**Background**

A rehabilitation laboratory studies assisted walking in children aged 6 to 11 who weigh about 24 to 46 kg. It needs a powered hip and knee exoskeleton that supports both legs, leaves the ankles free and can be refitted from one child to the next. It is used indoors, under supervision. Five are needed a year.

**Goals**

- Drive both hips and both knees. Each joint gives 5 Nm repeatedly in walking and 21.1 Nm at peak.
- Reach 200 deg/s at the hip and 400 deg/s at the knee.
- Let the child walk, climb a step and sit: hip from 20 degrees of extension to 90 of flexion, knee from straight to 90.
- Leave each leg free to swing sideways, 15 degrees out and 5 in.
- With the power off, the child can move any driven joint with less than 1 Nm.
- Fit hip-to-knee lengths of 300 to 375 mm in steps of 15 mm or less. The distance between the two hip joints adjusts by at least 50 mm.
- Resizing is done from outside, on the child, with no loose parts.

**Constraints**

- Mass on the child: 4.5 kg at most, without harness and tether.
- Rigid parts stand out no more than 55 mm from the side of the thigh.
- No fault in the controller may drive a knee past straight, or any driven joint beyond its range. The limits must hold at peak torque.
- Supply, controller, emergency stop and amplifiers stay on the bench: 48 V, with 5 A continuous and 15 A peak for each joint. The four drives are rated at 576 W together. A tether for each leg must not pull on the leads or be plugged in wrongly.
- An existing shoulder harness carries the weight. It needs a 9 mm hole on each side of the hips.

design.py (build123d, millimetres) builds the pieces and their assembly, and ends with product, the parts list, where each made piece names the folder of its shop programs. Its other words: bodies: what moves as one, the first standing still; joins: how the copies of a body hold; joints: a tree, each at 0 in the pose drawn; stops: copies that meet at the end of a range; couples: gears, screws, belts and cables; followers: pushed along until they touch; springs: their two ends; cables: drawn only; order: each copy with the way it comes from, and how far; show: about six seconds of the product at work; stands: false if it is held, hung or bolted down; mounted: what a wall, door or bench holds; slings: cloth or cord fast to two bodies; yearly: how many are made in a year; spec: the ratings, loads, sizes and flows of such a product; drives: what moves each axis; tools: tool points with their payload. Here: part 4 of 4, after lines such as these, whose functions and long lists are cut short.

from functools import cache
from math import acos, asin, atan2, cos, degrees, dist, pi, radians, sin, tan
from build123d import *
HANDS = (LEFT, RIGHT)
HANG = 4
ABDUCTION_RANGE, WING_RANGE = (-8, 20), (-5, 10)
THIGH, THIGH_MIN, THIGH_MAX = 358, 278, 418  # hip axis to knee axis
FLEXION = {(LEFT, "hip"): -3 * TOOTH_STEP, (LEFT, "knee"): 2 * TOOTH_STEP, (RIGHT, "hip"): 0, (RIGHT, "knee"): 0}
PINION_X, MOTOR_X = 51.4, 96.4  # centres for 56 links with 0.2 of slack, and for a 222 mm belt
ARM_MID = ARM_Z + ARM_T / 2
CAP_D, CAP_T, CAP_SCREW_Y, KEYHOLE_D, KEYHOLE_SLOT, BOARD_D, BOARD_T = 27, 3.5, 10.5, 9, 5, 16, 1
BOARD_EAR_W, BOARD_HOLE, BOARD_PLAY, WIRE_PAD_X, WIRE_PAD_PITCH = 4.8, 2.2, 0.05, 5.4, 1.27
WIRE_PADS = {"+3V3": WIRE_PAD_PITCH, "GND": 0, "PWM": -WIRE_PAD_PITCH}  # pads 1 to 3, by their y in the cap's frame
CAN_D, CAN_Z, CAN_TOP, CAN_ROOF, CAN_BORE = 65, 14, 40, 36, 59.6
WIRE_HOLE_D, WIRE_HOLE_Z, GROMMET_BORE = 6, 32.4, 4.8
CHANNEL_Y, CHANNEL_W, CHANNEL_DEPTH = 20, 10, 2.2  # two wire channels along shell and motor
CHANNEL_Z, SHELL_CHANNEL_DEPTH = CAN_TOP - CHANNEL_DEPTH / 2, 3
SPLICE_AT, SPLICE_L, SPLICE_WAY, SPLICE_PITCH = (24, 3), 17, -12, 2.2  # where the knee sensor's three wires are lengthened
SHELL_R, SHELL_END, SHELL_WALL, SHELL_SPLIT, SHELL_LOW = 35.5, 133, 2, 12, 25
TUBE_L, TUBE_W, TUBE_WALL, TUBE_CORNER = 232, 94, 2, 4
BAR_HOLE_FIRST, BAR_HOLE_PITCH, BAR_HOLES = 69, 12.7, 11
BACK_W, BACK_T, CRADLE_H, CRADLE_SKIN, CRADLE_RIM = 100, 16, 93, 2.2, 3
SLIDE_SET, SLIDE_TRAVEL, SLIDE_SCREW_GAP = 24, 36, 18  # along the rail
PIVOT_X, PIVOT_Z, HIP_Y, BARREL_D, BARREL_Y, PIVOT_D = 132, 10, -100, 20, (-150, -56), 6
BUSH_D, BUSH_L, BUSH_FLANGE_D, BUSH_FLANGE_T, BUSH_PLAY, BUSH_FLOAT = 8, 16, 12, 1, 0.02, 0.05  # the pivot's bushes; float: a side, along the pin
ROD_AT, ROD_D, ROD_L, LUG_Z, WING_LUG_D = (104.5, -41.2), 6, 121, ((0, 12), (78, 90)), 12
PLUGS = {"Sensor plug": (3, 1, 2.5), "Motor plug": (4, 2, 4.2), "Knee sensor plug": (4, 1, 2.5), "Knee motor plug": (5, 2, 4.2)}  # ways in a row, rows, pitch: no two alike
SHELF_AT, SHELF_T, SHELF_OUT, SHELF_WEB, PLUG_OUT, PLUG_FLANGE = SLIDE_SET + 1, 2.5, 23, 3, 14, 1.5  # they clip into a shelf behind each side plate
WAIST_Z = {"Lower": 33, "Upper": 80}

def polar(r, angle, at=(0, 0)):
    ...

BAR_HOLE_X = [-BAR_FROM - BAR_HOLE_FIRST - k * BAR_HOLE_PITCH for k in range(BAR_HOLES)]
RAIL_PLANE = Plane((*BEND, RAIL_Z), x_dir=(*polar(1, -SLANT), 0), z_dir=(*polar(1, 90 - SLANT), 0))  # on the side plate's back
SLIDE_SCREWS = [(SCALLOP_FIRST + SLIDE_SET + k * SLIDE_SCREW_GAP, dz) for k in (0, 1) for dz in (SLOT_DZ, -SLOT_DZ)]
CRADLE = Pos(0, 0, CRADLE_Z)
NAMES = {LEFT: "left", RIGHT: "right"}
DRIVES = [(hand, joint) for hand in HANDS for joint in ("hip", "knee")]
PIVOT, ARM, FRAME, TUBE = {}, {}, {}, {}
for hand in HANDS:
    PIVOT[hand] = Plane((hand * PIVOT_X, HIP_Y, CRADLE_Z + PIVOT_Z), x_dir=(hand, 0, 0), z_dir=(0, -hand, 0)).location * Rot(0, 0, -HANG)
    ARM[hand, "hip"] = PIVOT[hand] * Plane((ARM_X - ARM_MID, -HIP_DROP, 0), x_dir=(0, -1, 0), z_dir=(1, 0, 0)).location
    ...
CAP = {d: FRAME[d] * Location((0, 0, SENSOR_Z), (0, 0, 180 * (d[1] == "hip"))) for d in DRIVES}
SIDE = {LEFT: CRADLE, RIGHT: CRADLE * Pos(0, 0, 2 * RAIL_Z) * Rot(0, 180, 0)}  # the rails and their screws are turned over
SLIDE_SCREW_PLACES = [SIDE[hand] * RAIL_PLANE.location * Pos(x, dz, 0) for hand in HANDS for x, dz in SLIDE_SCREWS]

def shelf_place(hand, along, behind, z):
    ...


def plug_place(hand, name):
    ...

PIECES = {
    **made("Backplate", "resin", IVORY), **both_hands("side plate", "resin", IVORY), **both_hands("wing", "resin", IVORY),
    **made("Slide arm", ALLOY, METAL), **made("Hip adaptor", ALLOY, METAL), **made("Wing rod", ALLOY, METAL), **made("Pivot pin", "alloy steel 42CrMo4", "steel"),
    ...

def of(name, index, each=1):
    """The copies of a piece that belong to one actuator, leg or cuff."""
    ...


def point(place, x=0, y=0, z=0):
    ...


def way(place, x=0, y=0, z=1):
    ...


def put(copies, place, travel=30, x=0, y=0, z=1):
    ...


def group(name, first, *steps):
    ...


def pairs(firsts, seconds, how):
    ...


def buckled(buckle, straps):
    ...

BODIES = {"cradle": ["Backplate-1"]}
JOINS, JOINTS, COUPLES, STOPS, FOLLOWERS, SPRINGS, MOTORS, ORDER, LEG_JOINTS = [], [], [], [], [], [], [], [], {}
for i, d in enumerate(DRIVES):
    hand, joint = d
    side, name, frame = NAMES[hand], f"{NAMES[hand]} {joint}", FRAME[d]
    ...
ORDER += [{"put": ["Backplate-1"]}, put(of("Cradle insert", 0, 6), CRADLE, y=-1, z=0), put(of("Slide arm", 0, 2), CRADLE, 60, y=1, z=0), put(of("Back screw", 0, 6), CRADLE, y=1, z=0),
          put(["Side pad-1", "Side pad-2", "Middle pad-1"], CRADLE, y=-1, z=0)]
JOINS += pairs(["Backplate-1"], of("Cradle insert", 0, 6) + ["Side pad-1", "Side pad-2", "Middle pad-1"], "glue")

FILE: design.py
for n, hand in enumerate(HANDS):
    side = NAMES[hand]
    plate, wing, tube = ([f"{side.title()} {piece}-1"] for piece in ("side plate", "wing", "tube body"))
    one = lambda piece: of(piece, n)
    inserts = [f"Cradle insert-{7 + 4 * n + k}" for k in range(4)]
    rail, knee, hip, thigh = SIDE[hand] * RAIL_PLANE.location, ARM[hand, "knee"], ARM[hand, "hip"], TUBE[hand]
    thigh_straps = one("Thigh strap") + one("Thigh pull strap")
    thigh_buckle = of("Leg buckle socket", 4 + n) + of("Leg buckle plug", 4 + n)
    plugs, pads = [one(name)[0] for name in PLUGS], of("Wing pad", n, 2) + one("Edge pad")
    bushes, locks = of("Pivot bush", n, 2), lambda piece: of(piece, n, 8)
    BODIES[f"{side} side"] = plate + inserts + bushes + one("Wing rod") + plugs
    BODIES[f"{side} wing"] = wing + pads
    BODIES[f"{side} adaptor"] += one("Hip adaptor") + one("Pivot pin") + one("Pivot set screw") + of("Hip bolt", n, 2)
    BODIES[f"{side} thigh"] = tube + one("Tube cover") + locks("Lock insert") + thigh_straps + thigh_buckle
    BODIES[f"{side} shank"] += one("Shank bar") + [copy for piece, each in (
        ("Shank insert", 2), ("Knee washer", 2), ("Knee bolt", 2), ("Shank cuff", 2), ("Cuff insert", 4), ("Washer stack", 4), ("Cuff washer", 4), ("Cuff bolt", 4), ("Cuff patch", 2),
        ("Shank strap", 2), ("Shank pull strap", 2), ("Leg buckle socket", 2), ("Leg buckle plug", 2)) for copy in of(piece, n, each)]
    JOINS += [*pairs(plate, inserts + bushes + one("Wing rod"), "glue"), *pairs(plate, plugs, "snap"), *pairs(wing, pads, "glue"), *pairs(tube, one("Tube cover"), "snap"),
              *pairs(one("Hip adaptor"), of("Output arm", 2 * n), "clamp"), *pairs(tube, locks("Lock insert"), "press"),
              *pairs(one("Shank bar"), of("Shank insert", n, 2), "press"), *pairs(tube, thigh_straps, "sew"), *buckled(thigh_buckle, thigh_straps)]

    # The four slide screws are eased until their heads clear the scallops; then the side plate slides.
    eased = {f"{side} slide screw {k + 1}": 450 for k in range(4)}
    for k, screw in enumerate(eased):
        BODIES[screw] = [of("Slide screw", n, 4)[k]]
    JOINTS += [
        {"name": f"{side} cradle slide", "type": "slide", "on": "cradle", "moves": f"{side} side", "at": point(rail, SLIDE_SCREWS[0][0]), "axis": way(rail, 1, 0, 0),
         "range": [-SLIDE_SET, SLIDE_TRAVEL - SLIDE_SET], "after": eased, "holds_by": [of("Slide screw", n, 4)[0], *one("Slide arm")]},
        *[{"name": screw, "type": "screw", "on": f"{side} side", "moves": screw, "at": point(SLIDE_SCREW_PLACES[4 * n + k]), "axis": way(rail), "pitch": 0.8, "range": [0, 15 * 360], "comes_out": True} for k, screw in enumerate(eased)],
        # Both hinges are free: the waist straps close the wing on the wearer, and the wearer's leg swings the adaptor.
        {"name": f"{side} wing", "type": "hinge", "on": f"{side} side", "moves": f"{side} wing", "at": point(CRADLE, hand * ROD_AT[0], ROD_AT[1], CRADLE_H / 2), "axis": [0, 0, hand], "range": list(WING_RANGE), "holds_by": "hand"},
        {"name": f"{side} abduction", "type": "hinge", "on": f"{side} side", "moves": f"{side} adaptor", "at": point(PIVOT[hand]), "axis": way(PIVOT[hand]), "range": [a + HANG for a in ABDUCTION_RANGE], "holds_by": "load"},
        LEG_JOINTS[hand, "hip"][0], LEG_JOINTS[hand, "hip"][-1], LEG_JOINTS[hand, "knee"][-1], *LEG_JOINTS[hand, "knee"][:-1], *LEG_JOINTS[hand, "hip"][1:-1]]
    STOPS += [{"joint": f"{side} abduction", "at": angle + HANG, "between": one("Hip adaptor") + plate} for angle in ABDUCTION_RANGE]

    cuff_steps = []
    for c in (2 * n, 2 * n + 1):
        cuff, straps, buckle = of("Shank cuff", c), of("Shank strap", c) + of("Shank pull strap", c), of("Leg buckle socket", c) + of("Leg buckle plug", c)
        JOINS += [*pairs(cuff, of("Cuff insert", c, 2) + of("Cuff patch", c), "glue"), *pairs(cuff, straps, "sew"), *buckled(buckle, straps)]
        ORDER.append(group(f"cuff {c + 1}", cuff, put(of("Cuff insert", c, 2), knee, z=-1), put(of("Cuff patch", c), knee, z=-1)))
        cuff_steps += [put(of("Washer stack", c, 2), knee, z=-1), put([f"@cuff {c + 1}"], knee, z=-1), put(of("Cuff washer", c, 2), knee), put(of("Cuff bolt", c, 2), knee, 45),
                       put(buckle, knee, z=-1), {"put": straps, "in_place": "threaded"}]
    ORDER += [
        group(f"{side} shank", one("Shank bar"), put(of("Shank insert", n, 2), knee, z=-1), *cuff_steps),
        group(f"{side} cover", one("Tube cover"), put(locks("Lock screw"), thigh, 45), put(locks("Lock"), thigh, 35, z=-1)),
        group(f"{side} leg", tube, put(locks("Lock insert"), thigh, 20, z=-1), put([f"@{side} hip actuator"], thigh, 50), put([f"@{side} knee actuator"], thigh, 50),
              put([f"@{side} cover"], thigh, 50), put(thigh_buckle, thigh, z=-1), {"put": thigh_straps, "in_place": "threaded"},
              put([f"@{side} shank"], knee, 60, -1, 0, 0), put(of("Knee washer", n, 2), knee), put(of("Knee bolt", n, 2), knee)),
        group(f"{side} wing", wing, put(of("Wing pad", n, 2), CRADLE, 20, -hand, 0, 0), put(one("Edge pad"), CRADLE, 20, -hand, 0, 0)),
        group(f"{side} side", plate, put(inserts, rail, z=-1), put([f"@{side} wing"], CRADLE, 60, -hand, -1, 0), put(one("Wing rod"), CRADLE, 130),
              *[{"put": [bush], "path": [[0, inward * (BUSH_L + 2), 0], [0, 0, -BARREL_D]]} for bush, inward in zip(bushes, (1, -1))],
              put(one("Hip adaptor"), CRADLE, 40, z=-1), put(one("Pivot pin"), CRADLE, 95, 0, -1, 0), put(one("Pivot set screw"), PIVOT[hand], 12, -1, 0, 0)),
        put([f"@{side} side"], rail, 70, 1, 0, 0), put(of("Slide screw", n, 4), rail),
        put([f"@{side} leg"], hip, 70, 1, 0, 0), put(of("Hip bolt", n, 2), hip),
        put(plugs, CRADLE, 20, z=-1)]

SLINGS = []
for n, row in enumerate(WAIST_Z):
    fixed, pull, buckle = f"{row} waist strap-1", f"{row} waist pull strap-1", of("Waist buckle socket", n) + of("Waist buckle plug", n)
    BODIES["left wing"] += [fixed, pull, *buckle]  # the pull strap's loop is on the right wing; it is listed here and slung to that one
    JOINS += [["Left wing-1", fixed, "sew"], *buckled(buckle, [fixed, pull])]
    SLINGS.append([pull, "left wing", "right wing"])
    ORDER += [put(buckle, CRADLE, y=-1, z=0), {"put": [fixed, pull], "in_place": "threaded"}]


# ================================================================ wiring
# Amplifiers, controller, supply and stop button stand on the bench; their tether plugs in at the shelf behind each side plate.
# The four plugs of a leg differ in their number of ways, and the two shelves are mirrored, so a tether fits its own leg only once its four plugs are held in one rigid block. That block is still to be worked out.
# 48 V rail, bench supply, 20 A, through a fuse and the latching stop button's contactor, with a clamp for what braking feeds back:
#   four servo amplifiers (50 V, 5 A, 15 A peak), which limit each winding's heating by its current over time.
#   Each motor (2.98 A, 10.7 A peak): its amplifier, three 22 AWG PTFE phase wires, motor plug ways 1 to 3.
# 5 V rail, each amplifier's sensor output, 30 mA: that motor's Hall sensors, a five-core cable, motor plug ways 4 to 8.
# 3.3 V rail, the controller, 15 mA a joint: each angle sensor by red (3.3 V), green (0 V) and white (pulse width) wires, sensor plug.
# There are no brakes and no fans.
# No slack lies in the tube: the knee's leads run straight through it and slide in the hip's channel as the thigh is set.
# Their spare length, and what the hip's swing needs, hangs behind the hip in two sleeved loops.
SENSOR_WIRES = [("GND", "#0b7d66 plastic", -1), ("PWM", "white plastic", 0), ("+3V3", "red plastic", 1)]  # pad, colour, place among the splices
MOTOR_WIRES = [(1.3, "red plastic", -2.1), (1.3, "yellow plastic", -0.75), (1.3, "orange plastic", 0.6), (1.8, "black plastic", 2.2)]  # three phases and the Hall cable
MOUTH_X, SLEEVE_D = (THIGH - TUBE_L) / 2, 5.5
CABLES = []
for hand in HANDS:
    def on(body, place, x, y, z, heading):
        return [f"{NAMES[hand]} {body}", point(place, x, y, z), way(place, *heading)]

    def via(joint, x, y, z, heading=(1, 0, 0), body=None):
        dx, dy, dz = heading
        return on(body or f"{joint} frame", FRAME[hand, joint], x, hand * y, z, (dx, hand * dy, dz))

    def behind(along, out, z, heading):
        dx, dy, dz = heading
        return on("side", shelf_place(hand, along, out, z), 0, 0, 0, (hand * dx, dy, dz))

    def out_of_tube(y):
        """Along the hip's wire channel, out of the tube's mouth, wherever that stands, and over the shell's edge."""
        out = 1 if y > 0 else -1
        return [via("hip", SHELL_END, y, CHANNEL_Z, (-1, 0, 0)), via("hip", MOUTH_X - 1, y, CHANNEL_Z, (-1, 0, 0), "thigh"),
                via("hip", MOUTH_X - 8, y + out * 0.5, CAN_TOP + 1.5, (-1, out * 0.3, 0.4), "thigh"),
                via("hip", MOUTH_X - 20 + 0.8 * (abs(y) - CHANNEL_Y), out * (SHELL_R + 0.6 * (abs(y) - CHANNEL_Y)), CAN_TOP + 3, (-0.7, out, 0), "thigh")]

    LOOPS = {"knee": [via("hip", 38, 56, 43, (0.1, 1, 0), "thigh"), behind(80, 72, -155, (-0.5, 0.7, 0.3)), behind(57, PLUG_OUT + 4, -28, (-0.1, -0.4, 1))],
             "hip": [via("hip", 0, -48, 42, (-1, 0.1, 0)), via("hip", -52, 4, 40, (-0.1, 1, 0)), behind(92, 22, -58, (-1, 0.3, -0.3)), behind(24, PLUG_OUT + 2, -26, (-0.5, -0.1, 1))]}

    def in_sleeve(stations, core):
        """One of seven cores: six lie round the Hall cable, which is core 3."""
        out = Vector(way(FRAME[hand, "hip"]))
        spot = polar(1.6 * (core != 3), 60 * (core - (core > 3)))
        return [[body, point(Plane(at, x_dir=out.cross(Vector(heading)), z_dir=heading).location, *spot), heading] for body, at, heading in stations]

    def into(plug, x):
        return on("side", plug_place(hand, plug), x, 0, 0, (0, 0, 1))

    CABLES += [{"d": SLEEVE_D, "finish": "black fabric", "through": stations} for stations in (LOOPS["knee"], LOOPS["hip"][1:])]  # braided sleeves
    for core, (pad, colour, n) in enumerate(SENSOR_WIRES, len(MOTOR_WIRES)):
        k, y = WIRE_PADS[pad], CHANNEL_Y - 3.1 - 1.05 * n
        lead = lambda joint: [on(f"{joint} frame", CAP[hand, joint], x, k, z, (1, 0, rise)) for x, z, rise in ((WIRE_PAD_X, BOARD_T, 0.6), (12, CAP_T - 0.4, 0.5))]
        splice = [via("knee", *polar(run, SPLICE_WAY, (SPLICE_AT[0], SPLICE_AT[1] + n * SPLICE_PITCH)), CHANNEL_Z, (*polar(1, SPLICE_WAY), 0)) for run in (0, SPLICE_L)]
        CABLES += [
            {"d": 1, "finish": colour, "through": [
                *lead("knee"), *splice, via("knee", 66 + n, -y, CHANNEL_Z), via("knee", SHELL_END, -y, CHANNEL_Z), *out_of_tube(y), *in_sleeve(LOOPS["knee"], core), into("Knee sensor plug", 2 * k)]},
            {"d": 2, "finish": "black rubber", "through": splice},  # heat-shrink sleeve
            {"d": 1, "finish": colour, "through": [
                *lead("hip"), via("hip", -39, -11 - hand * k, 36, (-1, -0.15, 0.2)), *in_sleeve(LOOPS["hip"][1:], core), into("Sensor plug", 2 * k)]}]
    for core, (d, colour, k) in enumerate(MOTOR_WIRES):
        hole = polar(1.3, 90 * core)
        lead = lambda joint: [*(via(joint, MOTOR_X + x, hole[0], WIRE_HOLE_Z + hole[1]) for x in (27.5, CAN_D / 2 + 1.5)),
                              via(joint, SHELL_END + 4 + hole[0], -9, WIRE_HOLE_Z + 2 + hole[1], (0, -1, 0.35))]
        y = CHANNEL_Y + 1.4 + k
        CABLES += [
            {"d": d, "finish": colour, "through": [*lead("knee"), via("knee", SHELL_END + 11, -y, CHANNEL_Z), *out_of_tube(y), *in_sleeve(LOOPS["knee"], core), into("Knee motor plug", 2.8 * k)]},
            {"d": d, "finish": colour, "through": [*lead("hip"), *out_of_tube(-CHANNEL_Y - k), *in_sleeve(LOOPS["hip"], core), into("Motor plug", 2.8 * k)]}]


def stride(left_hip, left_knee, right_hip, right_knee, seconds=0.6, **more):
    angles = dict(zip(DRIVES, (left_hip, left_knee, right_hip, right_knee)))
    return {"move": {f"{NAMES[hand]} {joint}": angle - FLEXION[hand, joint] for (hand, joint), angle in angles.items()} | {f"{side} abduction": HANG + more.get(side, 0) for side in NAMES.values()}, "seconds": seconds}


product = {
    "name": "Paediatric hip and knee exoskeleton",
    "yearly": 5,
    "pieces": PIECES,
    "bodies": BODIES,
    "joins": JOINS,
    "joints": JOINTS,
    "couples": COUPLES,
    "stops": STOPS,
    "followers": FOLLOWERS,
    "springs": SPRINGS,
    "slings": SLINGS,
    "drives": MOTORS,
    # It has no tool and no rated load: the payload is an estimate of the shank and foot of a 46.5 kg child
    "tools": [{"on": f"Shank bar-{n + 1}", "at": point(ARM[hand, "knee"], BAR_HOLE_X[BAR_HOLES // 2], 0, ARM_MID), "payload_kg": 2.8} for n, hand in enumerate(HANDS)],
    "cables": CABLES,
    "order": ORDER,
    "show": [stride(12, 65, 2, 8), stride(24, 6, -11, 12), stride(2, 8, 12, 65), stride(-11, 12, 24, 6), stride(12, 65, 2, 8),
             stride(80, 90, 0, 4, 1, left=6), stride(0, 4, 0, 4, 0.7, left=12, right=12), stride(0, 4, 80, 90, 1, right=6),
             stride(*FLEXION.values(), 0.9)],
    "stands": False,
    "mounted": ["Backplate-1"],  # nothing is bolted down: the wearer carries it
    "spec": {"grams": 3540,
             "volts": 48, "watts": 4 * 144, "loads": [{"joint": motor["joint"], "newton_metres": motor["peak"]} for motor in MOTORS]},
}
